Companies that inspect power lines and pipelines use multicopters, which run flat after a few kilometres, or small aeroplanes, which need a landing strip. One such service company wants a portable VTOL fixed-wing drone: it takes off and lands upright in a small clearing and covers the distance on its wings. It will buy 6,000 a year. The price is reopened every year, so the cost must be able to fall without a new design.

One person carries the drone in an estate car, assembles it without tools and flies it from grass or gravel in dry weather.

The payload is a sensor box, 120 long, 90 wide and 65 mm high. It is held by M3 threads on a 30 mm square in the middle of its top, looks straight down through a 50 mm opening, and must not carry the landing. The company's chargers suit lithium packs of 28.8 V nominal. A heavier battery may follow, so lift and strength are set by a take-off mass above today's.

| Target | Value |
|---|---|
| Payload | 2.5 kg |
| Flight time with payload | 30 min |
| Top speed | 150 km/h |
| Take-off mass for lift and strength | 12.5 kg |
| Mass with battery, without payload | 8.5 kg at most |
| Span | 1.9 m at most |
| Longest piece when packed | 1.5 m at most |
| Load factor in flight / at touchdown | 3.5 g / 2 g |
| Air temperature | up to 40 °C |
| Radio link | 30 km |
| Works cost with battery, without payload | 1,500 US dollars at most |

**Design reasoning**

**What hover, flight and landing ask**

At 12.5 kg the aircraft weighs 123 N. Hover needs that, plus a reserve for climbing and steering. At 3.5 g the wing carries 429 N and the payload pulls with 2.5 × 9.81 × 3.5 = 86 N. Touchdown at 2 g puts 245 N on the belly. At 150 km/h the dynamic pressure is 1.06 kPa.

**Three rotors, two of which work twice**

Four fixed lift rotors and a pusher would be simple to control, but need two more motors, controllers and propellers. A motor of the size used here weighs 360 g and its controller 60 g, and the lift set is dead weight in cruise. A tail-sitter needs no tilting parts, but stands badly on gravel in wind. I choose three rotors: two ahead of the wing that tilt forward for cruise, and a fixed one on the tail boom that stops.

The front rotors stand at x 199 (from the nose) and the rear one at x 907. With the centre of gravity near x 424, the rear rotor takes 225/708 = 32% of the weight, so one motor type suits all three. Hover needs about 41 N and 1.1 N m from each. At the motor's 2 N m peak that becomes 41 × 2/1.1 = 75 N, or 1.8 times the weight in all.

The front propellers are 17 inch. At 341 mm from the centre line they clear the pod by at least 39 mm. The rear one is 16 inch and clears the fin by 15 mm; a 17 inch one would leave 3.

**Wing area and battery**

A span of 1,700 mm gives 0.43 m². At 10 kg and a lift coefficient of 0.8 it flies at about 22 m/s. With a lift-to-drag ratio of 8 and half the power lost in the drive, cruise takes 98 × 22/(8 × 0.5) = 540 W, or 270 Wh in half an hour. Hover at 12.5 kg takes 3 × 1.1 N m × 618 rad/s/0.8 = 2.55 kW, so two minutes add 85 Wh. Eight cells in series and four in parallel hold 28.8 V × 20 Ah = 576 Wh in 2.4 kg.

**Wings that come off, with rotors ahead of them**

Each wing slides on two carbon tubes, 20 x 17 and 12 x 8 mm. A captive thumb screw, reached through the rear hatch, draws it in and its electrical plug mates as it closes. A one-piece wing would be 1.7 m long in the car.

At 3.5 g the moment at the root joint is about 65 N m. The main tube alone, with a section modulus of 375 mm³, then sees 173 MPa.

Hover is harder on the rear tube. The rotor stands 223 mm ahead of the main tube and the tubes are 90 mm apart, so 75 N of lift puts 75 × 223/90 = 186 N on the rear tube. With a lever of 253 mm and a modulus of 136 mm³ that is about 345 MPa, before the foam takes any share. A nacelle beam of glass-filled nylon, bonded round both sleeves, carries the lift there.

**The tilt axis**

An outside pushrod would add play and be exposed. Instead, the servo lies in the nacelle's metal housing and drives a U-shaped bracket one to one. The thrust line crosses the tilt axis, so the servo does not hold the lift. Motor and propeller, about 425 g at 49 mm from the axis, ask 0.2 N m, or 0.7 at 3.5 g. A rotor of roughly 0.0005 kg m² at 618 rad/s adds 0.3 N m for each rad/s of roll. The servo gives 1.3 N m for long and 4 at its peak. Two ball bearings carry the thrust, and the hub is drawn tight on the spline.

Opposite tilts of 8° steer in yaw: 2 × 42 N × sin 8° × 0.341 m = 4 N m, of which the rear rotor's torque uses 1.1. A ridge on the housing stops the bracket at about 9° aft, before a blade can reach the wing.

**Payload under the wing, battery ahead**

A load hung outside would meet the ground first. The payload goes inside the pod, 50 mm behind the centre of gravity, on a 5 mm aluminium plate with four posts. Two posts hook into keyholes in the deck and two are screwed. The box clears the bay by 2 mm at the sides and below. The belly hatch bears on the frame's sides, to lead the landing round the payload. That isn't shown yet: how far its foam floor sags on gravel has to be worked out against the gap of 2 mm.

The frame is 4 mm birch plywood, tabbed and glued. Carbon plate would be lighter but costs far more, and a moulded frame needs large tools; the cost aim decides for plywood.

**The boom and its root**

The boom is a 25 x 22 mm carbon tube. The rear mount is sized for 77 N, which gives 27 N m at the boom's root. Two plywood shelves 50 mm apart take this into the frame's sides as 540 N of push and pull, so the foam is not needed for it.

**Control surfaces**

With a hinge-moment coefficient of 0.2, the elevator asks about 0.27 N m at full throw and top speed. With the trailing edge up, the rod's levers are 20.2 mm at the servo and 18.0 at the elevator, so the servo sees 0.30 N m. That is above the 0.2 it is rated for and below its peak of 0.6, so above 120 km/h the flight controller must cut the throw to two thirds, which isn't in the model yet. At top speed this leaves 0.18 N m at the elevator and under 0.2 at the servo. The fin has no rudder: unequal thrust yaws the aircraft in cruise, and one servo is saved.

**What 6,000 a year pays for**

Pod, wings, tail and hatches are moulded bead foam of 50 g/l, with 1.5° of draft on the pod. Laid-up composite skins would break the cost aim in labour. Beams, ribs, fittings and propellers are injection moulded in PA6-GF30.

The tilt housing is die-cast A380, machined only where it fits something. It is alike above and below, so one die serves both sides. The tilt brackets are cut from an extruded 6061 channel. Plywood and flat aluminium pieces are laser-cut and need no moulds or dies, so they can change at a price round. Motors, controllers, servos, radios and carbon tubes are bought.

**Leads and heat**

The power board under the front hatch feeds three 100 A controllers by plugs. The supply leads run aft between frame and foam, wing leads in a covered channel, tail leads in the boom. Each front motor's leads sag from the housing to a clip on the bracket, so they follow the tilt.

The front controllers' fins stand over windows in the nacelle floors. The rear controller sits in the pod, out of the rotors' wash, so a 50 mm fan blows on it. I estimate 50 K over the air, which is 90 °C on a 40 °C day. The link uses a 1 W data radio rated for 30 km, with its antenna on the pod's tail.

**Building and servicing it**

The frame is glued up with most of its electronics. Boom and tail are finished on the bench, with the motor leads drawn through the open tube, and are then bolted in. The pod halves close round the frame. Wing sleeves are bonded on one master jig, so any wing fits any pod. Tilt units are built separately and plugged in. A quarter-turn latch frees both upper hatches.

**Check against the brief**

- Payload 2.5 kg: box, hole pattern and opening fit; the mount's 86 N is to be tested.
- Flight time: about 355 of 576 Wh on paper; to be tested.
- 150 km/h: missed until the front blades are redrawn, and then to be tested. At 9,300 rpm the air meets the blade at 18° at 0.6 of its radius, where its flat face stands at 17°, so only the camber pulls. That pitch favours hover, but before release the front blades must stand steeper, at an angle to be worked out from the drag at 150 km/h. This will cost torque in hover, so lift reserve and battery use must be worked out again with it. The model still has the flatter front blades.
- 12.5 kg: with the present blades thrust is enough on paper, 225 N against 123 N; the rear wing tube must be load tested.
- Mass: estimated at 7.5 kg; to be weighed, as denser foam would eat into the margin of 1 kg.
- Span: met, 1.70 m against 1.9 m. Longest packed piece: met, 1.32 m against 1.5 m.
- Assembly without tools: met, by thumb screws and the latch, if the propellers stay on their motors. Changing the payload does need tools; the buyer has still to be asked whether that will do.
- 3.5 g and 2 g: to be tested.
- 40 °C: to be tested on the rear controller.
- 30 km link: to be tested.
- Cost: not costed; before release the parts must be priced against 1,500 dollars, and with them what can be saved each year without a new design. Served by three like motors, shared left and right nacelle parts, moulded foam and the plywood frame.

Other weak spots: without payload the centre of gravity moves forward, from about 30% to 24% of the mean chord by estimate, and the elevator must trim it. With no landing gear, the lens opening and the fan's intake face the grass. This stays open: skids that lift both clear of grass and stones must be drawn before release.

design.py (build123d, millimetres) builds the pieces and their assembly, and ends with product, the parts list, where each made piece names the folder of its shop programs. Its other words: bodies: what moves as one, the first standing still; joins: how the copies of a body hold; joints: a tree, each at 0 in the pose drawn; loops: pins that close a linkage; followers: pushed along until they touch; cables: drawn only; order: each copy with the way it comes from, and how far; show: about six seconds of the product at work; carries: the load of its use; yearly: how many are made in a year; spec: the ratings, loads, sizes and flows of such a product; drives: what moves each axis; tools: tool points with their payload; balances: it walks, flies, swims or balances. Part 1 of 4:

FILE: design.py
import functools
import math
from bisect import bisect
from itertools import accumulate

from build123d import *

# Tilt-tricopter VTOL aeroplane. x runs aft from the nose, y to starboard, z up from the belly.
# Airframe pieces have the nose as their origin; handed pieces are drawn to starboard. Of a pair, copy 1 is to port.

SPAN, LENGTH = 1700, 1317
DRAFT, RIB_DRAFT = 1.5, 0.7
GLUE, JIG_PLAY = 0.1, 0.3  # play of a glued seat, and of one in which a jig sets the place
DIE_DRAFT, CORE_DRAFT, CAST_STOCK, CAST_FILLET = 1, 2, 0.4, 0.8  # die castings

# Pod. Rows: station, half width, belly, back, fullness.
POD = [(0, 5, 75, 87, 2.2), (2, 16, 66, 100, 2.3), (7, 27, 57, 115, 2.4), (18, 40, 47, 131, 2.6), (40, 54, 33, 148, 2.8), (80, 66, 17, 161, 3), (140, 75, 6, 167, 3),
       (220, 82, 2, 169, 3), (310, 86, 0, 168, 3), (400, 86, 0, 164, 3), (510, 83, 2, 164, 3), (570, 75, 8, 155, 2.9), (640, 60, 20, 139, 2.7),
       (700, 44, 35, 122, 2.5), (740, 30, 48, 105, 2.2), (757, 21, 56, 96, 2), (763, 16, 60, 92, 2)]
POD_ROOM = [(16, 5, 76, 88, 2.2), (19, 17, 66, 102, 2.4), (27, 29, 57, 117, 2.6), (46, 42, 45, 135, 2.8), (84, 53, 30, 147, 3), (140, 61, 20, 153, 3), (220, 68, 16, 155, 3),
            (310, 72, 14, 154, 3), (400, 72, 14, 150, 3), (510, 69, 16, 150, 3), (570, 61, 22, 141, 2.9), (640, 46, 33, 124, 2.7), (690, 32, 46, 110, 2.5), (712, 24, 54, 101, 2.3)]
HATCH_Z, HATCH_GAP = 136, 0.3  # seams of the hatches
FRONT_HATCH, REAR_HATCH = (70, 436), (482, 575)  # their ends
HATCH_VENTS, VENT_LONG, VENT_HIGH = (412, 511), 16, 4
TONGUE_LONG, TONGUE_HALF = 9, 15
POD_KEYS, KEY_D, KEY_LONG = [(50, 35), (200, 9.5), (340, 7), (563, 14), (665, 33), (725, 102)], 6, 5
AIR_INLET, AIR_OUTLET, AIR_HALF, FAN_WELL = (70, 108), (570, 655), 15, 54  # the rear speed controller and its fan come out through the outlet
STATIC_PORT, PITOT_Z, PITOT_D, PITOT_LONG = (34, 71), 81, 4, 40
STATIC_TUBE, TEE_HALF, TEE_ARM = (3, PITOT_D, 42), 6, 12  # bore, outside, length; a tee joins the two static ports
LATCH_X, LATCH_Z, LATCH_LONG, LATCH_WIDE, LATCH_HIGH, LATCH_UNDER = 459, 164, 106, 22, 6, 0.3
LATCH_SHOULDER, DETENT_PLATE, DETENT_R, DETENT_TRACK, DIMPLE_D = 3, (28, 12, 3), 9, 2.8, 2.4
PLUNGER_D, PLUNGER_LONG, PLUNGER_BALL, PLUNGER_STROKE, PLUNGER_PROUD = 5, 12, 3, 0.9, 0.1
GPS_AT, GPS_SLOPE, GPS_SIZE = (638, 0, 137.5), 14.5, (22, 22, 7)
GPS_COVER = [(0, 31, 19), (3, 29, 17.5), (5.8, 23, 13.5), (7.6, 11, 6.5)]  # height, half length, half width
ANTENNA_X, ANTENNA_Z = 695, 121

# Plywood frame
PLY, SLOT_PLAY = 4, 0.2
FRAME_X, FRAME_Z, FRAME_HALF = (170, 560), (22, 118), 47
RAIL_END, RAIL_TOP, TRAY_X, TRAY_HALF = 208, 40, 110, 44  # ahead of the battery the sides are low rails, and the floor runs on as the power board's tray
FLOOR_Z, DECK_Z, BRIDGE_Z = 27, 108, 131
DECK_X, DECK_NECK, DECK_TABS = (438, 532), (520, 24), (456, 500)  # aft of the neck, deck and rear former leave room for fingers at the wing locks
FLOOR_TABS, FLOOR_TAB = (190, 307, 385), 24
FORMER_TABS, FORMER_TAB, FORMER_SHOULDER = (44, 76), 14, 86
DECK_TAB, BRIDGE_TAB, BRIDGE_HALF = 24, 20, 19
SIDE_WINDOWS = [(250, 74, 26, 56), (376, 74, 40, 56), (455, 58, 56, 34), (524, 57, 50, 38)]
GRIP_NOTCH = (60, 40)  # long and deep: fingers take the battery by its flanks here
RING_X, RING_Z, RING_SIZE = 676, 78, (78, 76, 28)
CHEEK_HALF, CHEEK_TAB_Z, CHEEK_TAB, SHELF_END, BOOM_BOLT_X = 23, 16, 8, 640, 570
OVERLAP_END, OVERLAP_Z, BOLT_WINDOW = 620, (43, 109), (584, 76, 40, 24, 6)  # the sides run on aft, beside the boom's box
SHELF_FRONT, SHELF_TABS, SHELF_TAB, CHEEK_KEY = 576, (587, 608), 12, (589, 613)  # where the shelves reach across to the sides, and the cheeks' tabs in them

# Payload bay: inside the pod, between the frame's sides, under the wing. It takes a load of 120 x 90 x 65, which looks down through the belly hatch
PAYLOAD_X, PAYLOAD_PLATE, PAYLOAD_HOLES, PAYLOAD_POST = 474, (60, 88, 5), 30, 18
HOOKS_X, CATCH_X, PAYLOAD_POSTS_Y = 452, 490, 38  # the front posts hook into the deck; the rear ones are screwed to it under the rear hatch
HOOK, HOOK_TRAVEL = (5, 4.3, 9, 2.5), 7  # shoulder and head, across and high; the load slides this far forward in the keyholes
PAYLOAD_SOCKET, PAYLOAD_SOCKET_AT = (8, 16, 16), (34, 34)  # y and z, on the rear former
PAYLOAD_WELL = (541, 18)  # end and floor of the hollow in the belly hatch, which clears the load by 2
PAYLOAD_HATCH_HALF, LENS_D, MAGNET, MAGNETS_X = 55, 50, (10, 4, 4), (432, 535)

# Electrics. Plugs: body's length, width and height, and the nose's length.
BATTERY_X, BATTERY, BATTERY_PLAY, BATTERY_OUTLET = 318, (180, 78, 92), 0.5, (18, 28, 12)  # eight by four cells lie across, with their holders, protection and wrap
STRAP_X, STRAP_WIDE, STRAP_THICK = (262, 352), 20, 1.5
MAIN_PLUG, SUPPLY_PLUG, MOTOR_PLUG, SERVO_PLUG = (16, 32, 16, 10), (10, 24, 10, 7), (10, 22, 10, 7), (10, 8, 4, 5)
MAIN_POLES, SUPPLY_POLES, MOTOR_POLES, MAIN_PIN, SUPPLY_PIN, PIN_PLAY = 8, 7.5, 7, 7, 4.5, 0.2
BOARD_X, BOARD, BOARD_HOLES, BOARD_POST = 171, (84, 84, 2), 74, 10
MAIN_SOCKET_X, WING_SOCKET, REAR_SOCKET_X, SENSE_PAD = -32, (5, 27), 18, (14, -37.5)  # from the board's middle
BRANCH_X, BRANCHES_Y = 36, (-20, 0, 20)  # fused sockets: avionics, servos, payload
AUTOPILOT_X, AUTOPILOT, AUTOPILOT_CASE, AUTOPILOT_HOLES, DAMPER, DAMPER_STUD = 509, (38, 50, 2), (22, 44, 12), 30.5, 8, 10
ESC, ESC_FINS, NACELLE_ESC_X, REAR_ESC_X = (62, 28, 12), (38, 20, 5), 337, 601
TIE, TIE_HEAD, TIES_X = (3.6, 1.2), (6, 4.5, 6.4), (REAR_ESC_X - 27, REAR_ESC_X + 27)  # width and thickness of the ties round the rear speed controller
FAN, FAN_HOLES, FAN_BORE, FAN_HUB, FAN_GUARD, FAN_POST = (50, 50, 10), 40, 47, 25, 1.5, 15
REGULATOR, REGULATOR_AT, REGULATOR_HOLE = (36, 20, 10), (32, 100), (217.5, 59)  # y and z, on the front former; x and z of their leads' hole in the frame's side
RADIO, RECEIVER, AIRSPEED, ARMING = (50, 30, 12), (18, 14, 6), (22, 16, 9), (14, 12, 8)
AIRSPEED_X, RECEIVER_AT, ARMING_AT = 119, (576, -7), (528, 71, 62)

# Wing: NACA 3414, straight taper
WING_Z, ROOT_Y, TIP_ROUND = 92, 88, 55
WING_LE, WING_LE_SWEEP, WING_TE, WING_TE_SWEEP = 320, 0.066, 647, -0.104
WING_CAMBER, WING_THICK = 0.03, 0.14
FOAM_EDGE = 3  # blunt trailing edges
RIB_THICK, RIB_END = 2.5, 565
RIB_PAD, PAD_X, PAD_HIGH = 2, (490, 556), 24  # doubles the root rib from the rear sleeve to the lock
SPAR_X, REAR_SPAR_X, SPAR_Z, SPAR_END = 422, 512, 97.5, 700
MAIN_TUBE, REAR_TUBE = (20, 17, 899), (12, 8, 717)  # outside, bore, length; 1 mm of end play
MAIN_SLEEVE, REAR_SLEEVE, OUTER_SPAR = (22, 20.2, 420), (14, 12.2, 273), (20, 17, 250)  # 0.2 of play on the ground tubes; a jig spaces the sleeves to 0.05
TUBE_LEAD = 1  # lead-in of the wing tubes
LANE_X, LANE_Z, LANE_WIDE, LANE_TOP, PLUG_POLES = 467, 97, 28, 104, 8  # wire channel and root plug
ROOT_PLUG = (14, 26, 10, 8)
WELL_X, WELL_Y, WELL_TOP, AILERON_PLUG_Y = (457, 475), (505, 549), 101, 525  # open below, and taped over: the aileron servo's plug is reached here
INNER_COVER_X, OUTER_COVER_X = (405, 526), (405, 475)
LOCK_X, LOCK_Z, LOCK_D, LOCK_RECESS, CLIP_GROOVE = 544, 98, 12, (8, 1.5), 4.7
GLUE_SLOT = (506, 338, 15, 4)
AILERON_AT, AILERON_SKEW, AILERON_LONG, AILERON_HINGES = (554, 395, 97), 4.8, 397, (40, 175, 357)
HINGE_GAP, END_GAP, HINGE_LEAF, HINGE_KNUCKLE, HINGE_SLIT = 1.8, 1, (13, 16, 1), 3, (14.2, 18, 1.3)  # hinges
STIFFENER_D, STIFFENER_AFT, AILERON_STIFFENER, ELEVATOR_STIFFENER = 3, 22, 360, 440
AILERON_SERVO, AILERON_ARM, AILERON_EYE = (-78, 202, 9), 13, (0, 19)  # from the hinge line
HORN_THICK, HORN_ROOT, HORN_FOOT_HALF = 2, (5, 19), 8
HORN_WEB, HORN_PLATE_HALF = (2, 28), 18  # the web through the foam, and the backing plate under it

# Surface servo and its linkage
SERVO, SERVO_AXIS, SERVO_EARS, SERVO_HOLES, SERVO_SPLINE = (23, 12, 26), 6, (32, 1.5, 6), 27.6, 5  # case
ARM_FACE, ARM_THICK, BALL_D, BALL_LONG, LINK_LONG, ROD_INSET, ROD_D, ROD_THREAD = 2.5, 2, 4.8, 6, 15, 8, 2, 10

# Nacelle
NACELLE_Y, TILT_X = 341, 199
NACELLE_HALF, NACELLE_HIGH, NACELLE_WALL = 18, 32, 2.5
BEAM_X, BEAM_TOP, BEAM_KNEE, BEAM_RISE, LID_END = (245, 526), 104, 440, 9, 399
PILLAR_X, PILLAR_SEAT = 392, 102
LUG_WALLS, DOUBLER_X, DOUBLER_WALL = (6, 4.5), (396, 444), 4  # over each sleeve, and the thicker wall round the main one
SADDLE, SADDLE_STEP, SADDLE_WALL = [(332, 36), (421, 19)], 366, 2.6  # station and half width
HOUSING_NOSE, HOUSING_CORNER, HOUSING_FLOOR, HOUSING_FACE, TENON_LONG = 13.5, 5, -13, 11.3, 40
COVER_BEVEL = 0.6
TENON_SCREWS, TENON_PLATE, CHANNEL_HALF, LEAD_HOLE_X, LEAD_HOLE_D = (52, 78), (38, 35, 3), 8.5, 38, 12
SERVO_PLAY, BAY_HALF, SCALLOPS, FLOOR_RELIEFS = 0.3, 12.3, [(1.5, 6.5), (17.5, 21.5), (32.5, 42.5)], [(9.5, 22), (32.5, 41)]  # cored hollows of the housing
COVER_SCREWS, COVER_SCREW_Y, COVER_DOWEL_X, COVER_DOWEL_Y, DOWEL_D, DOWEL_DEEP = (-4, 27), 13.2, 12, 13.5, 2.5, 4
M2_THREAD, M2_DRILL, COVER_GRIP, SEAT_SHOULDER, SEAT_LEAD = 5.5, 7, 3.6, 1, 0.3
SERVO_BOSS, BOSS_PLAY, BOSS_LEAD, RING_RELIEF = (13, 1.5), 0.02, 0.2, 0.4  # the boss round the servo's output, which the cover centres under its bearing
SERVO_SCREW_HOLE, SERVO_SCREW_SINK = 2.4, 4.5  # wide, so that the servo can follow the cover
SEAT_GRIP, JOURNAL_PLAY, DOWEL_GRIP, DOWEL_PLAY, HEAD_SINK = 0.015, 0.03, 0.02, 0.03, 2.2  # fits of bearings and dowels, and the depth of M2 heads
END_FLOAT, SPLINE_BORE, SPLINE_LEAD = 0.3, (5.3, 6.5), 0.45  # the gap at each bearing's inner ring, as the servo's shaft places the bracket; the hub's bore and lead-in
TILT_SERVO, TILT_SERVO_AXIS, TILT_SERVO_SCREWS = (40.4, 20, 24), 10.1, [(x, y) for x in (-7, 27) for y in (-7, 7)]
TILT_SPLINE, SPLINE_TEETH, SPLINE_GRIP = 5.9, 25, 0.03  # standard 25T servo spline, and how tight the hub is on it
DRIVE_BEARING, IDLE_BEARING = (10, 19, 5), (5, 13, 4)  # 6800 and 695
CHEEK_IN, CHEEK_OUT, CHEEK_R, BRACKET_HALF, BRACKET_UNDER, BRACKET_TOP = 18.5, 21.5, 11.5, 17, 20.5, 24.5
PILOT_D, FLANGE_D, FLANGE_THICK, FLANGE_CIRCLE = 12.5, 22, 2, 17.5
CHEEK_STOCK = 0.3  # on the extrusion, faced off
CLIP_D, CLIP_WIDE, CLIP_THICK, CLIP_SPACER, CLIP_SCREW = 9, 8, 1.2, 5, (11.5, 15.5)  # holds the motor's leads on the inboard cheek, just over the pivot
TILT_RANGE = [-8, 90]  # further aft, the blades would come within 10 mm of the wing
STOP_X, STOP_HIGH, STOP_CREST, STOP_FOOT, STOP_BLEND = 20, 17.5, 4, 9, 3  # a ridge on the housing, which the bracket's table meets before a blade can meet the wing

# Motors and propellers
SHAFT_RELIEF, M4_CLEAR, M4_SINK, M3_CLEAR = 10, 4.5, 9, 3.4  # holes in the motor mounts
MOTOR_D, MOTOR_HIGH, MOTOR_BASE_D, MOTOR_BASE, MOTOR_CIRCLE, SHAFT_D, SHAFT_LONG = 58, 40, 50, 7, 30, 6, 20
MOTOR_RIM, BELL_GAP, BOOT_D = 8, 0.8, 11  # the base's rim stands still; the leads leave it downward, through a boot
HUB_D, HUB_HIGH, DOG_R, DOG_D, PROP_BORE = 22, 10, 7, 2.5, 6.05  # dogs and bore
FRONT_PROP, REAR_PROP = 216, 203  # radius: 17 and 16 inch
BLADE = [(0, 20, 5.8, 0, 0), (0.06, 22, 5.8, 0, 0), (0.13, 33, 5.4, 19, 0), (0.21, 44, 4.6, 30, 0.1), (0.3, 45, 4.1, 28, 0.3), (0.45, 40, 3.7, 22, 0.9), (0.6, 35, 3.1, 17, 1.8),
         (0.8, 26, 2.4, 13, 3.1), (0.95, 17, 1.9, 11, 4.3), (1, 11, 1.5, 10, 4.5)]  # share of the radius, chord, thickness, angle, rise; thick at the root, and coned so that its pull offsets the lift's bending
BLADE_EDGE, BLADE_Z = 0.9, 3  # blunt edges
BLADE_CREST = 0.32  # the flat-faced aerofoil is thickest at this share of its chord
SPINNER = [(6.3, 5), (5.5, 10), (1, 17.5)]  # radius, height
SPINNER_FLATS, SPINNER_THREAD, PROP_WASHER = 13, 9.5, 1.6
DISC_SPRING, DISC_FITTED, PELLET_D = (6.2, 12.5, 0.7), 0.8, 2.5  # the spring is 1 high when free; the nut's lock

# Boom and rear motor
BOOM_Z, BOOM_X, BOOM_D, BOOM_BORE = 76, (552, 1122), 25, 22
BOOM_LEADS_IN, BOOM_LEAD_HOLE, LINER_BORE = 658, 13, 11
REAR_X = 907
CLAMP_D, CLAMP_WIDE, CLAMP_TOP_HALF, CLAMP_SCREWS_Y, CLAMP_LUG, CLAMP_BOLT_Z, CLAMP_SLIT = 31, 13, 24, 19.5, (6, 22), -16.5, 3
CLAMP_BORE, CLAMP_LEAD, CLAMP_EAR, CLAMP_SPOT = BOOM_D + 0.15, 0.5, 4.2, 6
CLAMP_LUG_ROOT = 7  # this blend carries the screw's pull from the jaws into the ring
REAR_PLATE = (36, 2 * CLAMP_TOP_HALF, 4)

# Tail. Fitting rows: station, half width, bottom, top, fullness.
FITTING = [(1060, 15.5, 60.5, 91.5, 2), (1095, 15.5, 60.5, 91.5, 2), (1118, 17, 59, 93, 2.2), (1146, 20, 56, 97, 3), (1185, 20, 55, 95, 3), (1215, 18, 59, 92, 3), (1240, 13, 64, 88, 2.6)]
FITTING_ROOM = [(1125, 15.5, 60.5, 92, 2.4), (1146, 17.8, 58.2, 94.8, 3), (1185, 17.8, 57.2, 92.8, 3), (1215, 15.8, 61.2, 89.8, 3), (1237, 11.3, 65.6, 86.4, 2.6)]
TAIL_BOLT_X, TAIL_BOLT_Z, POSTS_X, POST_D, POST_Z = 1086, (59.5, 94.5), (1134, 1220), 9, 98
TAIL_SPAN, TAIL_LE, TAIL_SWEEP, TAIL_THICK, TAIL_ROUND = 530, 1128, 0.16, 0.09, 45
TAIL_BAY, TAIL_SPAR, TAIL_SPAR_X = (1194, 17), (6, 4, 440), 1203
ELEVATOR_X, ELEVATOR_HINGES = 1268, (-200, -70, 70, 200)
ELEVATOR_SERVO, ELEVATOR_ARM, ELEVATOR_EYE = (1166, -10, 80), 22, (-22, 28)  # servo
SERVO_POST, SERVO_PILOT, ELEVATOR_PLUG = (4.5, 6.4, 84), 1.8, (1143, 11, 77)  # long, thick and top of the posts that its ears are screwed to
FIN_Z, FIN_TOP, FIN_LE, FIN_TE, FIN_SWEEP, FIN_THICK, FIN_ROUND = 115, 315, 1116, 1277, 0.385, 0.08, 28
FIN_SPAR, FIN_SPAR_X, FIN_SOCKET, FIN_SCREW_SEAT = (6, 4, 76), 1196, 8, 73.5
SHOE_Z, SHOE_EDGE = 112, [(1108, 115.5), (1180, 133), (1234, 136), (1240, 131)]

# Stations that follow from these
BEAM_Z = WING_Z - NACELLE_HIGH / 2
HOUSING_LONG = BEAM_X[0] - TILT_X
COVER_LONG = HOUSING_LONG - 0.1
TENON_HALF, TENON_WIDE = NACELLE_HIGH / 2 - NACELLE_WALL, NACELLE_HALF - NACELLE_WALL - 0.45
FLOOR_TOP = FLOOR_Z + PLY
BOARD_Z = FLOOR_TOP + BOARD_POST
CHEEK_Y = BOOM_D / 2 + GLUE
LATCH_POST = LATCH_Z - DETENT_PLATE[2] - BRIDGE_Z
BOARD_TOP = BOARD_Z + BOARD[2]
BATTERY_BAY = (BATTERY_X - BATTERY[0] / 2 - BATTERY_PLAY, BATTERY_X + BATTERY[0] / 2 + BATTERY_PLAY)
FORMERS_X = (BATTERY_BAY[0] - PLY, BATTERY_BAY[1], FRAME_X[1] - PLY)  # front faces of the front former, the battery stop and the rear former
PAYLOAD_BAY = (FORMERS_X[1] + PLY, FORMERS_X[2])
PAYLOAD_Z = DECK_Z - PAYLOAD_POST - PAYLOAD_PLATE[2]
PAYLOAD_POSTS = [(x, side * PAYLOAD_POSTS_Y) for x in (HOOKS_X, CATCH_X) for side in (-1, 1)]
SHELF_Z = (BOOM_Z - CHEEK_HALF - PLY, BOOM_Z + CHEEK_HALF)  # undersides
SLEEVE_SEATS = [(SPAR_X, MAIN_SLEEVE[0] + GLUE), (REAR_SPAR_X, REAR_SLEEVE[0] + JIG_PLAY)]
BOOT_R = CHEEK_OUT + CLIP_SPACER + CLIP_THICK + CLIP_D / 2
BOOM_LEADS_OUT = REAR_X + BOOT_R
SPLINE_FOOT = NACELLE_HALF - DRIVE_BEARING[2]
EAR_HOLES = [SERVO_AXIS - SERVO[0] / 2 + way * SERVO_HOLES / 2 for way in (1, -1)]
AILERON_LINE = Location(AILERON_AT, (0, 0, AILERON_SKEW))
ELEVATOR_LINE = Location((ELEVATOR_X, 0, BOOM_Z))
AILERON_HORN_Y = AILERON_SERVO[1] + ARM_FACE
ELEVATOR_HORN_Y = ELEVATOR_SERVO[1] - ARM_FACE + BALL_LONG
GPS_SEAT = Location(GPS_AT, (0, GPS_SLOPE, 0))
CUT = Mode.SUBTRACT


# ---------------------------------------------------------------- features and lofted bodies

def block(x, y, z, mode=Mode.ADD, on=Location()):
    """A box between the given ends."""
    with Locations(on * Pos(sum(x) / 2, sum(y) / 2, sum(z) / 2)):
        Box(abs(x[1] - x[0]), abs(y[1] - y[0]), abs(z[1] - z[0]), mode=mode)


def rod(start, end, d, mode=Mode.ADD, draft=0.0, on=Location()):
    """A round boss or hole, d across at its start; draft narrows it towards its end."""
    way = Vector(end) - Vector(start)
    plane, narrow = Plane(start, z_dir=way), way.length * math.tan(math.radians(draft))
    add(on * (Solid.make_cone(d / 2, d / 2 - narrow, way.length, plane) if draft else Solid.make_cylinder(d / 2, way.length, plane)), mode=mode)


def tapped(mouth, way, d, core, thread, depth):
    """A blind tapped hole: the thread, and the tap drill's run-out under it."""
    rod(mouth, Vector(mouth) + Vector(way) * thread, d, CUT)
    rod(mouth, Vector(mouth) + Vector(way) * depth, core, CUT)


def countersunk(mouth, way, d, head, depth):
    rod(mouth, Vector(mouth) + Vector(way) * depth, d, CUT)
    rod(mouth, Vector(mouth) + Vector(way) * ((head - d) / 2), head, CUT, 45)


def turned(profile, mode=Mode.ADD):
    """Revolves a profile of (radius, z) about z."""
    revolve(Face(Wire.make_polygon([(r, 0, z) for r, z in profile])), Axis.Z, mode=mode)


def prism(points, way):
    return Solid.extrude(Face(Wire.make_polygon(points)), way)


def drafted(outline, start, end, angle):
    """An outline at the height start, drawn to the height end and narrowing by the draft."""
    solid = Solid.extrude_taper(outline.face(), (0, 0, abs(end - start)), angle)
    return Pos(0, 0, start) * (solid if end > start else solid.mirror(Plane.XY))


def side_view(points, half):
    """An outline of (x, z), as a slab from -half to half across."""
    return prism([(x, -half, z) for x, z in points], (0, 2 * half, 0))


def rounded(long, wide, corner):
    with BuildSketch() as outline:
        RectangleRounded(long, wide, corner)
    return outline.sketch


def spline_teeth(d):
    return [Vector(d / 2 - 0.3 * (k % 2), 0).rotate(Axis.Z, 180 * k / SPLINE_TEETH) for k in range(2 * SPLINE_TEETH)]


def corners(x, y):
    return [(i * x / 2, j * y / 2) for i in (-1, 1) for j in (-1, 1)]


def port_hand(piece):
    with BuildPart() as other:
        mirror(piece, Plane.XZ)
    return other.part


def even(rows, count, step):
    """Rows at even steps, on curves that pass through the given ones and never overshoot them."""
    steps = [step(a, b) for a, b in zip(rows, rows[1:])]
    rates = [[(v - u) / h for u, v in zip(a, b)] for a, b, h in zip(rows, rows[1:], steps)]
    slopes = [rates[0], *([2 * p * q / (p + q) if p * q > 0 else 0 for p, q in zip(a, b)] for a, b in zip(rates, rates[1:])), rates[-1]]
    out = []
    for i in range(count):
        s, k = i * sum(steps) / (count - 1), 0
        while k < len(steps) - 1 and s > steps[k]:
            s, k = s - steps[k], k + 1
        t, h = s / steps[k], steps[k]
        out.append([(1 + 2 * t) * (1 - t) ** 2 * a + t * (1 - t) ** 2 * h * p + t * t * (3 - 2 * t) * b + t * t * (t - 1) * h * q
                    for a, b, p, q in zip(rows[k], rows[k + 1], slopes[k], slopes[k + 1])])
    return out


def arch(centre, across, rise, n):
    """Half a rounded section, from centre + across over centre + rise to centre - across; it leans in by the draft."""
    lean = math.tan(math.radians(DRAFT)) * rise.length / across.length
    turns = [k * math.pi / 400 for k in range(401)]
    highs = [math.sin(t) ** (2 / n) if 0 < k < 400 else 0 for k, t in enumerate(turns)]
    fine = [centre + across * ((1 - lean * r) * math.copysign(abs(math.cos(t)) ** (2 / n), math.cos(t))) + rise * r for t, r in zip(turns, highs)]
    run = [0, *accumulate((b - a).length for a, b in zip(fine, fine[1:]))]
    spots = [(bisect(run, s := run[-1] * k / 12) - 1, s) for k in range(1, 12)]
    points = [fine[0], *(fine[i] + (fine[i + 1] - fine[i]) * ((s - run[i]) / (run[i + 1] - run[i])) for i, s in spots), fine[-1]]
    return Edge.make_spline(points, [(rise * way - across * lean).normalized() * (run[-1] / 12) for way in (1, -1)], parameters=list(range(13)), scale=False)


def hull(rows, count, parted="y", side=0, grow=0.0, past=0.0):
    """A smooth body along x, parted on the centre plane ("y") or at the boom's height ("z"). side 1 or -1 gives one half, which reaches past the parting."""
    wires = []
    for x, half, low, high, n in even(rows, count, lambda a, b: math.hypot(b[0] - a[0], max(abs(v - u) for u, v in zip(a[1:4], b[1:4])))):
        half, low, high, shift = half + grow, low - grow, high + grow, side * past
        if parted == "y":
            centre, across, rises = Vector(x, -shift, (low + high) / 2), Vector(0, 0, (high - low) / 2), (Vector(0, half + shift, 0), Vector(0, shift - half, 0))
        else:
            centre, across, rises = Vector(x, 0, BOOM_Z - shift), Vector(0, half, 0), (Vector(0, 0, high - BOOM_Z + shift), Vector(0, 0, low - BOOM_Z + shift))
        edges = [arch(centre, across, rise, n) for rise in rises]
        wires.append(Wire([edges[side < 0], Edge.make_line(centre - across, centre + across)] if side else edges))
    return Solid.make_loft(wires)


@functools.cache
def pod_body(side=0):
    return hull(POD, 48, side=side)


@functools.cache
def pod_room(grow=0.0):
    return hull(POD_ROOM, 32, grow=grow)


def foil_height(s, chord, camber, thick, side):
    """Height of a NACA four-digit section over its chord line, at the share s of the chord."""
    mean = camber * (s * (0.8 - s) / 0.16 if s < 0.4 else (0.2 + 0.8 * s - s * s) / 0.36)
    half = 5 * thick * (0.2969 * math.sqrt(s) - 0.126 * s - 0.3516 * s ** 2 + 0.2843 * s ** 3 - 0.1036 * s ** 4)
    return chord * mean + side * (chord * half + FOAM_EDGE / 2 * s)


def foil(nose, chord, camber, thick, up=(0, 0, 1), grow=0.0):
    """The outline of an aerofoil; grow lays a skin of that thickness on it."""
    edges = []
    for side in (1, -1):
        spot = lambda s: Vector(nose) + Vector(s * chord, 0, 0) + Vector(up) * foil_height(s, chord, camber, thick, side)
        points = [spot(0) - Vector(grow, 0, 0)]
        for s in [(k / 12) ** 2 for k in range(1, 13)]:
            along = (spot(s) - spot(s - 1e-5)).normalized()
            points.append(spot(s) + (Vector(up) * along.X - Vector(along.dot(Vector(up)), 0, 0)) * (side * grow))
        edges.append(Edge.make_spline(points, parameters=list(range(13))))
    return Wire([*edges, Edge.make_line(edges[0] @ 1, edges[1] @ 1)])


def panel(section, root, knee, tip, draw_back):
    """A straight taper from root to knee, then a rounded tip whose leading edge draws back."""
    turns = [math.radians(10 * k) for k in range(9)]
    rows = [(math.sin(t) / math.sin(turns[-1]), 1 - math.cos(t)) for t in turns]
    tip_rows = [section(knee + (tip - knee) * s, draw_back * back, math.sqrt(1 - 0.97 * s ** 4)) for s, back in rows]
    return Solid.make_loft([section(root), section(knee)]) + Solid.make_loft(tip_rows)


def wing_foil(y, back=0.0, share=1.0, grow=0.0):
    nose = WING_LE + WING_LE_SWEEP * y + back
    return foil((nose, y, WING_Z), WING_TE + WING_TE_SWEEP * y - nose, WING_CAMBER * share, WING_THICK * share, grow=grow)


def tail_foil(y, back=0.0, share=1.0, grow=0.0):
    nose = TAIL_LE + TAIL_SWEEP * y + back
    return foil((nose, y, BOOM_Z), LENGTH - nose, 0, TAIL_THICK * share, grow=grow)


def fin_foil(z, back=0.0, share=1.0, grow=0.0):
    nose = FIN_LE + FIN_SWEEP * (z - FIN_Z)
    return foil((nose + back, 0, z), FIN_TE - nose - 1.9 * back, 0, FIN_THICK * share, (0, 1, 0), grow)


@functools.cache
def wing_body():
    return panel(wing_foil, ROOT_Y, SPAN / 2 - TIP_ROUND, SPAN / 2, 38)


@functools.cache
def tail_body():
    half = panel(tail_foil, 0, TAIL_SPAN / 2 - TAIL_ROUND, TAIL_SPAN / 2, 36)
    return half + half.mirror(Plane.XZ)


def wing_skin(grow, half=45):
    """The wing round the nacelle, thicker by grow."""
    return Solid.make_loft([wing_foil(NACELLE_Y + y, grow=grow) for y in (-half, half)])


def blade_rows(radius, hand):
    """From tip to tip: the two edges of the blade's flat face, and its thickness. hand 1 turns anticlockwise, seen from above."""
    rows = even([(r * radius, *rest) for r, *rest in BLADE], 19, lambda a, b: b[0] - a[0])
    out = []
    for way, (r, chord, thick, angle, rise) in [(-1, row) for row in rows[:0:-1]] + [(1, row) for row in rows]:
        half = Vector(math.cos(math.radians(angle)), 0, -way * hand * math.sin(math.radians(angle))) * (chord / 2)
        centre = Vector(0, way * r, BLADE_Z + rise)
        out.append((centre - half, centre + half, thick))
    return out


def blades(radius, hand):
    wires, land = [], Vector(0, 0, BLADE_EDGE)
    for a, b, thick in blade_rows(radius, hand):
        crown = (thick - BLADE_EDGE) * (b - a).length / (b - a).X
        forward = 4 * (0.5 - BLADE_CREST) * hand * max(-1, min(1, a.Y / (2 * HUB_D)))  # towards the leading edge, fading out at the hub
        back = [a + (b - a) * (s - forward * s * (1 - s)) + land + Vector(0, 0, crown * h) for s, h in ((0, 0), (0.2, 0.72), (0.5, 1), (0.8, 0.72), (1, 0))]
        wires.append(Wire([Edge.make_line(a, a + land), Edge.make_spline(back, parameters=[0, 1, 2, 3, 4]), Edge.make_line(b + land, b), Edge.make_line(b, a)]))
    return Solid.make_loft(wires)


# ---------------------------------------------------------------- pod

def side_outline(front, grow=0.0):
    """The frame's side from front aft, as (x, z): it tapers with the pod where it overlaps the boom's box."""
    (low, high), end = FRAME_Z, OVERLAP_END + grow
    return [(front, low), (FRAME_X[1] + grow, low), (end, OVERLAP_Z[0] - grow), (end, OVERLAP_Z[1] + grow), (FRAME_X[1], high + grow), (front, high + grow)]


def pod_seats(mode):
    """Seats and openings along the seam of the pod's halves."""
    add(prism([(x, -1, z) for x, z in side_outline(FRAME_X[0] - GLUE, GLUE)], (0, 1 + FRAME_HALF + PLY + GLUE, 0)), mode=mode)  # seat of the frame
    groove_of_ring = Plane.YZ.offset(RING_X - GLUE) * Pos(0, RING_Z) * rounded(RING_SIZE[0] + 2 * GLUE, RING_SIZE[1] + 2 * GLUE, RING_SIZE[2])
    extrude(groove_of_ring, PLY + 2 * GLUE, mode=mode)
    rod((RING_X, 0, BOOM_Z), (POD[-1][0] + 1, 0, BOOM_Z), BOOM_D + GLUE, mode)
    rod((-1, 0, PITOT_Z), (PITOT_LONG, 0, PITOT_Z), PITOT_D + GLUE, mode)
    for air in (AIR_INLET, AIR_OUTLET):
        block(air, (-1, AIR_HALF), (-1, 45), mode)
    block((REAR_ESC_X - FAN_WELL / 2, REAR_ESC_X + FAN_WELL / 2), (-1, FAN_WELL / 2), (-1, SHELF_Z[0]), mode)
    block(PAYLOAD_BAY, (-1, PAYLOAD_HATCH_HALF), (-1, FRAME_Z[0]), mode)
    block((TRAY_X - GLUE, FRAME_X[0]), (-1, TRAY_HALF + GLUE), (FLOOR_Z, BOARD_Z), mode)  # seat of the tray
    block((BOARD_X - BOARD_HOLES / 2 - 4, BOARD_X - BOARD_HOLES / 2 + 4), (-1, TRAY_HALF + GLUE), (FLOOR_Z - 3, FLOOR_Z), mode)  # for the screws under it
    long, wide, thick = DETENT_PLATE
    block((LATCH_X - long / 2 - GLUE, LATCH_X + long / 2 + GLUE), (-1, wide / 2 + GLUE), (LATCH_Z - thick, LATCH_Z + 1), mode)
    block((LATCH_X - long / 2 + 2, LATCH_X + long / 2 - 2), (-1, 3.5), (HATCH_Z, LATCH_Z), mode)  # for the latch's post and plungers
    extrude(GPS_SEAT * Face(Wire(Edge.make_ellipse(GPS_COVER[0][1] + 0.5, GPS_COVER[0][2] + 0.5))), 2.2, mode=mode)  # flat for the receiver's cover
    half = GPS_SIZE[0] / 2 + GLUE
    block((-half, half), (-half, half), (-GPS_SIZE[2], 1), mode, GPS_SEAT)
    block((-5, 5), (-4, 4), (-25, 0), mode, GPS_SEAT)
    rod((ANTENNA_X, 0, ANTENNA_Z), (ANTENNA_X, 0, ANTENNA_Z + 4.6), 11, mode)
    rod((ANTENNA_X, 0, BOOM_Z), (ANTENNA_X, 0, ANTENNA_Z + 1), 6 + GLUE, mode)


def rib_pad(grow, mode):
    with BuildSketch(Plane.XZ.offset(-ROOT_Y), mode=Mode.PRIVATE) as pad:
        with Locations((sum(PAD_X) / 2, SPAR_Z)):
            SlotOverall(PAD_X[1] - PAD_X[0] + 2 * grow, PAD_HIGH + 2 * grow)
    extrude(pad.sketch, RIB_PAD + grow, (0, -1, 0), mode=mode)


@functools.cache
def pod_shell():
    """The starboard half, without the keys that locate it on the other."""
    with BuildPart() as pod:
        add(pod_body(1))
        add(Solid.make_loft([wing_foil(ROOT_Y / 2), wing_foil(ROOT_Y)]))  # wing stub
        add(pod_room(), mode=CUT)
        for hatch in (FRONT_HATCH, REAR_HATCH):
            block(hatch, (-1, 100), (HATCH_Z, 200), CUT)
        pod_seats(CUT)
        for x, z, d in ((SPAR_X, SPAR_Z, MAIN_SLEEVE[0] + GLUE), (REAR_SPAR_X, SPAR_Z, REAR_SLEEVE[0] + GLUE), (LOCK_X, LOCK_Z, LOCK_D + 1), (*STATIC_PORT, PITOT_D + GLUE)):
            rod((x, 20, z), (x, 100, z), d, CUT)
        rib_pad(0.3, CUT)
        block((LANE_X - ROOT_PLUG[1] / 2, LANE_X + ROOT_PLUG[1] / 2), (20, 100), (LANE_Z - ROOT_PLUG[2] / 2, LANE_Z + ROOT_PLUG[2] / 2), CUT)  # the foam lets the root socket give to its plug
    return pod.part


def arming_pocket(mode):
    """In the starboard flank, under the wing and clear of the rotors"""
    x, y, z = ARMING_AT
    block((x - ARMING[0] / 2 - GLUE, x + ARMING[0] / 2 + GLUE), (y, 100), (z - ARMING[1] / 2 - GLUE, z + ARMING[1] / 2 + GLUE), mode)


def make_right_pod_half():
    with BuildPart() as half:
        add(pod_shell())
        arming_pocket(CUT)
        rod(ARMING_AT, Vector(ARMING_AT) - (0, 10, 0), 6, CUT)  # for the switch's lead
        for x, z in POD_KEYS:
            rod((x, 0, z), (x, -KEY_LONG, z), KEY_D, draft=3)
    return half.part


def make_left_pod_half():
    with BuildPart() as half:
        mirror(pod_shell(), Plane.XZ)
        for x, z in POD_KEYS:
            rod((x, 0, z), (x, -KEY_LONG - 0.5, z), KEY_D + GLUE, CUT, 3)
    return half.part


def hatch_vent(x, mode):
    block((x - VENT_LONG / 2, x + VENT_LONG / 2), (-100, 100), (HATCH_Z - 1, HATCH_Z + VENT_HIGH), mode)


def hatch(ends, vent, tongue_x, tongue_z, rib_x, rib_y):
    """A piece of the pod's back. Its tongue hooks under the pod's foam at one end, and the latch lies over the other."""
    with BuildPart() as lid:
        add(pod_body())
        block((ends[0] + HATCH_GAP, ends[1] - HATCH_GAP), (-100, 100), (HATCH_Z, 200), Mode.INTERSECT)
        add(pod_room(), mode=CUT)
        hatch_vent(vent, CUT)
        inward = 1 if tongue_x == ends[0] else -1
        block((tongue_x + HATCH_GAP * inward, tongue_x + 16 * inward), (-TONGUE_HALF, TONGUE_HALF), (tongue_z - 8, tongue_z + 13))
        block((tongue_x - TONGUE_LONG * inward, tongue_x + 2 * inward), (-TONGUE_HALF, TONGUE_HALF), (tongue_z - 8, tongue_z))
        for side in (-1, 1):  # locating ribs
            block(rib_x, (side * (rib_y - 8), side * rib_y), (HATCH_Z - 6, HATCH_Z + 12))
    return lid.part


def make_front_hatch():
    return hatch(FRONT_HATCH, HATCH_VENTS[0], FRONT_HATCH[0], 139.5, (330, 395), 56)


def make_rear_hatch():
    return hatch(REAR_HATCH, HATCH_VENTS[1], REAR_HATCH[1], 137, (486, 500), 53)


MAGNETS_AT = [(x, side * (FRAME_HALF + PLY / 2)) for side in (-1, 1) for x in MAGNETS_X]


def payload_well(mode):
    block((PAYLOAD_BAY[0], PAYLOAD_WELL[0]), (-FRAME_HALF, FRAME_HALF), (PAYLOAD_WELL[1], FRAME_Z[0] + 1), mode)


def make_payload_hatch():
    """The belly under the payload bay. It bears on the frame's sides, which take the landing; a finger in the lens's hole pulls it off its magnets"""
    half, (long, wide, high) = PAYLOAD_HATCH_HALF - HATCH_GAP, MAGNET
    with BuildPart() as lid:
        add(pod_body())
        block((PAYLOAD_BAY[0] + HATCH_GAP, PAYLOAD_BAY[1] - HATCH_GAP), (-half, half), (-1, FRAME_Z[0]), Mode.INTERSECT)
        add(pod_room(), mode=CUT)
        payload_well(CUT)
        rod((PAYLOAD_X, 0, -1), (PAYLOAD_X, 0, FRAME_Z[0]), LENS_D, CUT)
        with Locations(*[(x, y, FRAME_Z[0]) for x, y in MAGNETS_AT]):
            Box(long + GLUE, wide + GLUE, 2 * high, mode=CUT)
    return lid.part


def make_latch():
    """A turn bar: along the pod it lies over both hatches, across it frees them. Two sprung balls hold it at each quarter turn with 0.2 N m."""
    with BuildPart() as latch:
        with BuildSketch(Plane.XY.offset(LATCH_UNDER)):
            SlotOverall(LATCH_LONG, LATCH_WIDE)
        extrude(amount=LATCH_HIGH - LATCH_UNDER, taper=DRAFT)
        fillet(latch.edges().group_by(Axis.Z)[-1], 2.5)
        with BuildSketch(Plane.XY.offset(LATCH_UNDER)):  # cored from below, but for the balls' track
            SlotOverall(LATCH_LONG - 5, LATCH_WIDE - 5)
            Circle(DETENT_R + DETENT_TRACK / 2, mode=CUT)
            Circle(DETENT_R - DETENT_TRACK / 2)
            Circle(5.8, mode=CUT)
            Rectangle(LATCH_LONG, 1.4, mode=CUT)
        extrude(amount=3, mode=CUT)
        with Locations((0, 0, LATCH_UNDER)):
            with PolarLocations(DETENT_R, 4):  # dimples
                Cone(DIMPLE_D / 2, 0, DIMPLE_D / 2, align=(Align.CENTER, Align.CENTER, Align.MIN), mode=CUT)
        rod((0, 0, 0.1), (0, 0, 1), 8)
        rod((0, 0, 0), (0, 0, LATCH_HIGH), 4.2, CUT)
        rod((0, 0, LATCH_SHOULDER), (0, 0, LATCH_HIGH), 8.6, CUT, -2)
    return latch.part


def make_detent_plate():
    """Lies flush in the pod's back, clamped on the latch's post"""
    with BuildPart() as plate:
        with BuildSketch():
            RectangleRounded(*DETENT_PLATE[:2], 2)
            Circle(1.55, mode=CUT)
            holes([(-DETENT_R, 0), (DETENT_R, 0)], PLUNGER_D)  # tapped M5
        extrude(amount=DETENT_PLATE[2])
    return plate.part


def gps_dome(wall=0.0):
    rows = [(z - wall * (z / GPS_COVER[-1][0]) ** 0.7, a - wall * 1.1, b - wall * 1.1) for z, a, b in GPS_COVER]
    return Solid.make_loft([Wire(Edge.make_ellipse(a, b, Plane.XY.offset(z))) for z, a, b in rows])


def make_receiver_cover():
    with BuildPart() as cover:
        add(gps_dome())
        add(gps_dome(1.6), mode=CUT)
    return cover.part


# ---------------------------------------------------------------- plywood frame

def slots(centres, long, across):
    """Slots for the tabs of a plate that stands across."""
    with Locations(*centres):
        Rectangle(long + SLOT_PLAY, across + SLOT_PLAY, mode=CUT)


def holes(centres, d):
    with Locations(*centres):
        Circle(d / 2, mode=CUT)


def window(x, y, long, high, r=8):
    with Locations((x, y)):
        RectangleRounded(long, high, r, mode=CUT)


def span(x, y):
    with Locations((sum(x) / 2, sum(y) / 2)):
        Rectangle(x[1] - x[0], y[1] - y[0])


def make_frame_side():
    with BuildPart() as side:
        with BuildSketch() as outline:
            Polygon(*side_outline(RAIL_END), align=None)
            span(FRAME_X, (FRAME_Z[0], RAIL_TOP))
            span((LATCH_X - BRIDGE_HALF, LATCH_X + BRIDGE_HALF), (FRAME_Z[1], BRIDGE_Z + PLY))
            window(sum(STRAP_X) / 2, FRAME_Z[1], GRIP_NOTCH[0], 2 * GRIP_NOTCH[1], 15)
            slots([(x, FLOOR_Z + PLY / 2) for x in FLOOR_TABS], FLOOR_TAB, PLY)
            slots([(x + PLY / 2, z) for x in FORMERS_X for z in FORMER_TABS], PLY, FORMER_TAB)
            slots([(x, DECK_Z + PLY / 2) for x in DECK_TABS], DECK_TAB, PLY)
            slots([(LATCH_X, BRIDGE_Z + PLY / 2)], BRIDGE_TAB, PLY)
            slots([(x, z + PLY / 2) for x in SHELF_TABS for z in SHELF_Z], SHELF_TAB, PLY)
            slots([(x, FRAME_Z[0] + MAGNET[2] / 2) for x in MAGNETS_X], MAGNET[0], MAGNET[2])
            for x, d in SLEEVE_SEATS:
                holes([(x, SPAR_Z)], d)
            holes([(LOCK_X, LOCK_Z)], 4.5)
            holes([REGULATOR_HOLE], 7)
            window(LANE_X, LANE_Z - 1, 18, 12, 5)
            for opening in (*SIDE_WINDOWS, BOLT_WINDOW):
                window(*opening)
        extrude(outline.sketch, PLY)
    return side.part


def make_frame_floor():
    with BuildPart() as floor:
        with BuildSketch() as outline:
            span((FRAME_X[0], BATTERY_BAY[1]), (-FRAME_HALF, FRAME_HALF))
            span((TRAY_X, FRAME_X[0]), (-TRAY_HALF, TRAY_HALF))
            with Locations(*[(x, 0) for x in FLOOR_TABS]):
                Rectangle(FLOOR_TAB, 2 * (FRAME_HALF + PLY))
            slots([(x, y * (BATTERY[1] / 2 + 1)) for x in STRAP_X for y in (-1, 1)], STRAP_WIDE, 3)
            holes([(BOARD_X + x, y) for x, y in corners(BOARD_HOLES, BOARD_HOLES)], 3.4)
            window(sum(STRAP_X) / 2, 0, 50, 44)
            window(BOARD_X, 0, 56, 50)
        extrude(outline.sketch, PLY)
    return floor.part


def former_blank(bottom, top):
    span((-FRAME_HALF, FRAME_HALF), (bottom, top))
    with Locations(*[(0, z) for z in FORMER_TABS]):
        Rectangle(2 * (FRAME_HALF + PLY), FORMER_TAB)


def boom_seat():
    holes([(0, BOOM_Z)], BOOM_D + 0.3)
    slots([(y, BOOM_Z + z) for y, z in corners(2 * CHEEK_Y + PLY, 2 * CHEEK_TAB_Z)], PLY, CHEEK_TAB)


def make_front_former():
    """The battery stands against it."""
    with BuildPart() as former:
        with BuildSketch() as outline:
            former_blank(FLOOR_TOP, FRAME_Z[1])
            window(0, 58, 48, 34)
        extrude(outline.sketch, PLY)
    return former.part


def make_battery_stop():
    """Stands behind the battery, and is the payload bay's front wall."""
    with BuildPart() as stop:
        with BuildSketch() as outline:
            former_blank(FRAME_Z[0], FORMER_SHOULDER)
            window(0, 58, 48, 34)
        extrude(outline.sketch, PLY)
    return stop.part


def make_rear_former():
    with BuildPart() as former:
        with BuildSketch() as outline:
            former_blank(FRAME_Z[0], FORMER_SHOULDER)
            span((-DECK_NECK[1], DECK_NECK[1]), (FORMER_SHOULDER, BOOM_Z + CHEEK_HALF + PLY))
            boom_seat()
            window(0, 42, 44, 16, 6)
            for y in (-32, 32):
                window(y, 66, 14, 20, 6)
        extrude(outline.sketch, PLY)
    return former.part


def make_boom_ring():
    with BuildPart() as ring:
        with BuildSketch() as outline:
            with Locations((0, RING_Z)):
                RectangleRounded(*RING_SIZE)
            boom_seat()
            holes([(0, BOOM_Z + CHEEK_HALF)], 6)  # antenna lead
            window(0, BOOM_Z - BOOM_D / 2, 14, 16, 3)  # the rear motor's leads pass here as the boom slides in
        extrude(outline.sketch, PLY)
    return ring.part


def make_boom_cheek():
    with BuildPart() as cheek:
        with BuildSketch() as outline:
            span((FRAME_X[1], RING_X), (BOOM_Z - CHEEK_HALF, BOOM_Z + CHEEK_HALF))
            for z in (BOOM_Z - CHEEK_TAB_Z, BOOM_Z + CHEEK_TAB_Z):
                span((FRAME_X[1] - PLY, RING_X + PLY), (z - CHEEK_TAB / 2, z + CHEEK_TAB / 2))
            span(CHEEK_KEY, (SHELF_Z[0], SHELF_Z[1] + PLY))
            holes([(BOOM_BOLT_X, BOOM_Z)], 4.2)
            slots([(x, BOOM_Z - CHEEK_HALF) for x in TIES_X], TIE[0] + 1, 5)
        extrude(outline.sketch, PLY)
    return cheek.part


def make_boom_shelf():
    """Lid and floor of the boom's box, tabbed to its cheeks and to the frame's sides. They take the boom's 27 N m into the sides as 540 N of push and pull in their own plane."""
    with BuildPart() as shelf:
        with BuildSketch() as outline:
            span((FRAME_X[1], SHELF_END), (-DECK_NECK[1], DECK_NECK[1]))
            span((SHELF_FRONT, OVERLAP_END), (-FRAME_HALF, FRAME_HALF))
            fillet([v for v in outline.vertices() if abs(v.Y) < FRAME_HALF - 1 and FRAME_X[1] + 1 < v.X < SHELF_END - 1], 8)
            with Locations(*[(x, 0) for x in SHELF_TABS]):
                Rectangle(SHELF_TAB, 2 * (FRAME_HALF + PLY))
            slots([(sum(CHEEK_KEY) / 2, side * (CHEEK_Y + PLY / 2)) for side in (-1, 1)], CHEEK_KEY[1] - CHEEK_KEY[0], PLY)
            slots([(x, side * (ESC[1] / 2 + 1.6)) for x in TIES_X for side in (-1, 1)], TIE[0] + 1, 3)
            holes([(REAR_ESC_X + x, y) for x, y in corners(FAN_HOLES, FAN_HOLES)], M3_CLEAR)
        extrude(outline.sketch, PLY)
    return shelf.part

def make_avionics_deck():
    """The flight controller stands on it, and the payload hangs from it."""
    with BuildPart() as deck:
        with BuildSketch() as outline:
            span((DECK_X[0], DECK_NECK[0]), (-FRAME_HALF, FRAME_HALF))
            span(DECK_X, (-DECK_NECK[1], DECK_NECK[1]))
            with Locations(*[(x, 0) for x in DECK_TABS]):
                Rectangle(DECK_TAB, 2 * (FRAME_HALF + PLY))
            holes([(AUTOPILOT_X + x, y) for x, y in corners(AUTOPILOT_HOLES, AUTOPILOT_HOLES)], 3.4)
            with Locations(*[(x + HOOK_TRAVEL / 2, y) for x, y in PAYLOAD_POSTS[:2]]):  # keyholes
                SlotCenterToCenter(HOOK_TRAVEL, HOOK[0] + 2 * SLOT_PLAY, mode=CUT)
            holes([(x + HOOK_TRAVEL, y) for x, y in PAYLOAD_POSTS[:2]], HOOK[2] + 1)
            holes(PAYLOAD_POSTS[2:], M4_CLEAR)
            window(LANE_X, 0, 28, 54, 5)
        extrude(outline.sketch, PLY)
    return deck.part


def make_latch_bridge():
    with BuildPart() as bridge:
        with BuildSketch() as outline:
            span((LATCH_X - BRIDGE_HALF, LATCH_X + BRIDGE_HALF), (-FRAME_HALF, FRAME_HALF))
            with Locations((LATCH_X, 0)):
                Rectangle(BRIDGE_TAB, 2 * (FRAME_HALF + PLY))
            with Locations((LATCH_X, 0)):  # keeps the latch's post from turning
                RegularPolygon((5.5 + GLUE) / 2, 6, major_radius=False, mode=CUT)
        extrude(outline.sketch, PLY)
    return bridge.part


def make_payload_plate():
    """The one mounting point. On the bench, four M3 screws go down through it into the load. Both then go up into the bay and slide forward,
    so that they hang by the front posts' hooks, and two screws from above lock the rear posts"""
    long, wide, thick = PAYLOAD_PLATE
    with BuildPart() as plate:
        with BuildSketch():
            RectangleRounded(long, wide, 5)
            Circle(11, mode=CUT)
            for y in (-31, 31):
                window((HOOKS_X + CATCH_X) / 2 - PAYLOAD_X, y, 18, 14, 5)
            holes(corners(PAYLOAD_HOLES, PAYLOAD_HOLES), M3_CLEAR)
        extrude(amount=thick)
        for x, y in PAYLOAD_POSTS:
            countersunk((x - PAYLOAD_X, y, 0), (0, 0, 1), M4_CLEAR, M4_SINK, thick)
    return plate.part


def make_power_board():
    with BuildPart() as board:
        with BuildSketch():
            RectangleRounded(*BOARD[:2], 3)
            holes(corners(BOARD_HOLES, BOARD_HOLES), 3.2)
            holes(BATTERY_PADS, MAIN_PIN + PIN_PLAY)
            holes([pad for both in ESC_PADS for pad in both], SUPPLY_PIN + PIN_PLAY)
        extrude(amount=BOARD[2])
    return board.part


# ---------------------------------------------------------------- wing

NACELLE_SIDES = (NACELLE_Y - NACELLE_HALF - 0.2, NACELLE_Y + NACELLE_HALF + 0.2)
INNER_COVER_Y, OUTER_COVER_Y = (ROOT_Y + RIB_THICK, NACELLE_SIDES[0]), (NACELLE_SIDES[1], SPAR_END + 5)
SPAR_SEATS = [(SPAR_X, MAIN_SLEEVE[0], (ROOT_Y - 1, ROOT_Y + MAIN_SLEEVE[2] + GLUE)), (SPAR_X, OUTER_SPAR[0], (ROOT_Y + MAIN_SLEEVE[2], SPAR_END + GLUE)),
              (REAR_SPAR_X, REAR_SLEEVE[0], (ROOT_Y - 1, NACELLE_SIDES[1]))]


def hinge_slits(line, stations, way, mode=CUT):
    """Slits along x: each hinge leaf is buried in one, glued on both faces and keyed by its holes"""
    deep, wide, high = HINGE_SLIT
    for y in stations:
        block((0, way * deep), (-wide / 2, wide / 2), (-high / 2, high / 2), mode, Pos((line * Pos(0, y, 0)).position + Vector(0, way * deep / 2 * Plane(line).x_dir.Y, 0)))


def groove(line, x, y, z, d, mode=CUT):
    """A round-ended channel from below, for a rod or tube along y."""
    rod((x, y[0], z), (x, y[1], z), d + GLUE, mode, on=line)
    block((x - (d + GLUE) / 2, x + (d + GLUE) / 2), y, (z - 30, z), mode, line)


def servo_pocket():
    x, y, z = AILERON_SERVO
    long, thick, high = SERVO
    near, floor, ear = x - SERVO_AXIS, z - thick / 2, (SERVO_EARS[0] - long) / 2
    block((near - GLUE, near + long + GLUE), (y - high - GLUE, y + GLUE), (floor, 40), CUT, AILERON_LINE)
    block((near - ear - 0.5, near + long + ear + 0.5), (y - SERVO_EARS[2] - SERVO_EARS[1] - 0.3, y - SERVO_EARS[2] + 0.3), (floor, 40), CUT, AILERON_LINE)
    block((x - 12, x + 24), (y, y + 14), (floor, 40), CUT, AILERON_LINE)  # well in which the arm swings


def beam_crest(grow=0.0):
    """Inside the wing the beam's walls rise over both sleeves, where its bending is greatest"""
    with BuildSketch() as crest:
        span((LID_END + 1, REAR_SPAR_X), (BEAM_Z, BEAM_TOP + grow))
        for x, sleeve, wall in zip((SPAR_X, REAR_SPAR_X), (MAIN_SLEEVE, REAR_SLEEVE), LUG_WALLS):
            with Locations((x, SPAR_Z)):
                Circle(sleeve[0] / 2 + wall + grow)
        make_hull()
    return crest.sketch


def wing_channels(mode):
    """What is sunk into the wing from below: the nacelle beam's bed, spar grooves and wire lanes"""
    block((LID_END, BEAM_X[1] + 0.3), NACELLE_SIDES, (BEAM_Z - 10, BEAM_TOP + GLUE), mode)
    for y, way in zip(NACELLE_SIDES, (1, -1)):
        extrude(Plane.XZ.offset(-y) * beam_crest(2 * GLUE), DOUBLER_WALL + 0.5, (0, way, 0), mode=mode)
    for x, d, y in SPAR_SEATS:
        groove(Location(), x, y, SPAR_Z, d, mode)
    block((LANE_X - LANE_WIDE / 2, LANE_X + LANE_WIDE / 2), (ROOT_Y - 1, NACELLE_Y), (BEAM_Z - 10, LANE_TOP), mode)
    for y, top in (((NACELLE_Y, WELL_Y[0]), WELL_TOP), ((WELL_Y[1], servo_lead_end().Y + 2), LANE_TOP + 1)):
        block((LANE_X - 5, LANE_X + 5), y, (BEAM_Z - 10, top), mode)
    block(WELL_X, WELL_Y, (BEAM_Z - 10, WELL_TOP), mode)


@functools.cache
def make_right_wing():
    with BuildPart() as wing:
        add(wing_body())
        block((0, RIB_END), (0, ROOT_Y + RIB_THICK), (0, 200), CUT)
        block((-HINGE_GAP, 100), (-END_GAP, AILERON_LONG + END_GAP), (-30, 30), CUT, AILERON_LINE)
        block((0, LID_END + 1), NACELLE_SIDES, (0, 200), CUT)  # notch under the saddle
        block(INNER_COVER_X, (0, NACELLE_Y), (0, WING_Z), CUT)
        block(OUTER_COVER_X, (NACELLE_Y, OUTER_COVER_Y[1]), (0, WING_Z), CUT)
        wing_channels(CUT)
        hinge_slits(AILERON_LINE, AILERON_HINGES, -1)
        servo_pocket()
        with BuildSketch(Plane.XY.offset(SPAR_Z)):  # glue is run in here onto the rear sleeve
            with Locations(GLUE_SLOT[:2]):
                SlotOverall(*GLUE_SLOT[2:])
        extrude(amount=30, mode=CUT)
    return wing.part


def servo_lead_end():
    x, y, z = AILERON_SERVO
    return (AILERON_LINE * Pos(x + 5.5, y - SERVO[2], z - 3.5)).position


def spar_beds(mode):
    for at, d, ends in SPAR_SEATS:
        rod((at, ends[0], SPAR_Z), (at, ends[1] - GLUE / 2, SPAR_Z), d + GLUE, mode)


def wing_cover(x, y):
    """A piece of the wing's lower skin that closes the spar and wire channels"""
    with BuildPart() as cover:
        add(wing_body())
        block((x[0] + GLUE, x[1] - GLUE), (y[0], y[1] - GLUE), (0, WING_Z), Mode.INTERSECT)
        spar_beds(CUT)
        block(WELL_X, WELL_Y, (0, WING_Z), CUT)
    return cover.part


@functools.cache
def make_right_inner_cover():
    return wing_cover(INNER_COVER_X, INNER_COVER_Y)


@functools.cache
def make_right_outer_cover():
    return wing_cover(OUTER_COVER_X, OUTER_COVER_Y)


AILERON_ROD_Z, ELEVATOR_ROD_Z = WING_Z - AILERON_AT[2] - 0.5, -1.5
AILERON_SKIN, ELEVATOR_FOOT_Z = (6.9, 1.4), 3.4  # the upper skin at both ends of the horn's web, and the seat of the elevator horn's foot
AILERON_GROOVE = (AILERON_LINE, STIFFENER_AFT, ((AILERON_LONG - AILERON_STIFFENER) / 2 - 0.5, (AILERON_LONG + AILERON_STIFFENER) / 2 + 0.5), AILERON_ROD_Z, STIFFENER_D)
ELEVATOR_GROOVE = (ELEVATOR_LINE, STIFFENER_AFT, (-ELEVATOR_STIFFENER / 2 - 0.5, ELEVATOR_STIFFENER / 2 + 0.5), ELEVATOR_ROD_Z, STIFFENER_D)


def horn_bed(rod_z):
    """The top of a horn's backing plate, which lies under the stiffener."""
    return rod_z - (STIFFENER_D + GLUE) / 2


def horn_seat(line, y, half, heights):
    """A slot or recess for a horn, open to the hinge line."""
    block((0, HORN_WEB[1] + GLUE), (y - half - GLUE, y + HORN_THICK + half + GLUE), heights, CUT, line)


@functools.cache
def make_right_aileron():
    with BuildPart() as aileron:
        add(wing_body())
        block((HINGE_GAP, 100), (0, AILERON_LONG), (-30, 30), Mode.INTERSECT, AILERON_LINE)
        hinge_slits(AILERON_LINE, AILERON_HINGES, 1)
        groove(*AILERON_GROOVE)
        horn_seat(AILERON_LINE, AILERON_HORN_Y, 0, (-30, 30))
        horn_seat(AILERON_LINE, AILERON_HORN_Y, HORN_PLATE_HALF, (-30, horn_bed(AILERON_ROD_Z)))
    return aileron.part


def lock_boss_hollow(mode):
    rod((LOCK_X, ROOT_Y + RIB_THICK, LOCK_Z), (LOCK_X, FRAME_HALF + PLY + LOCK_RECESS[1] + 9, LOCK_Z), 7, mode, RIB_DRAFT)
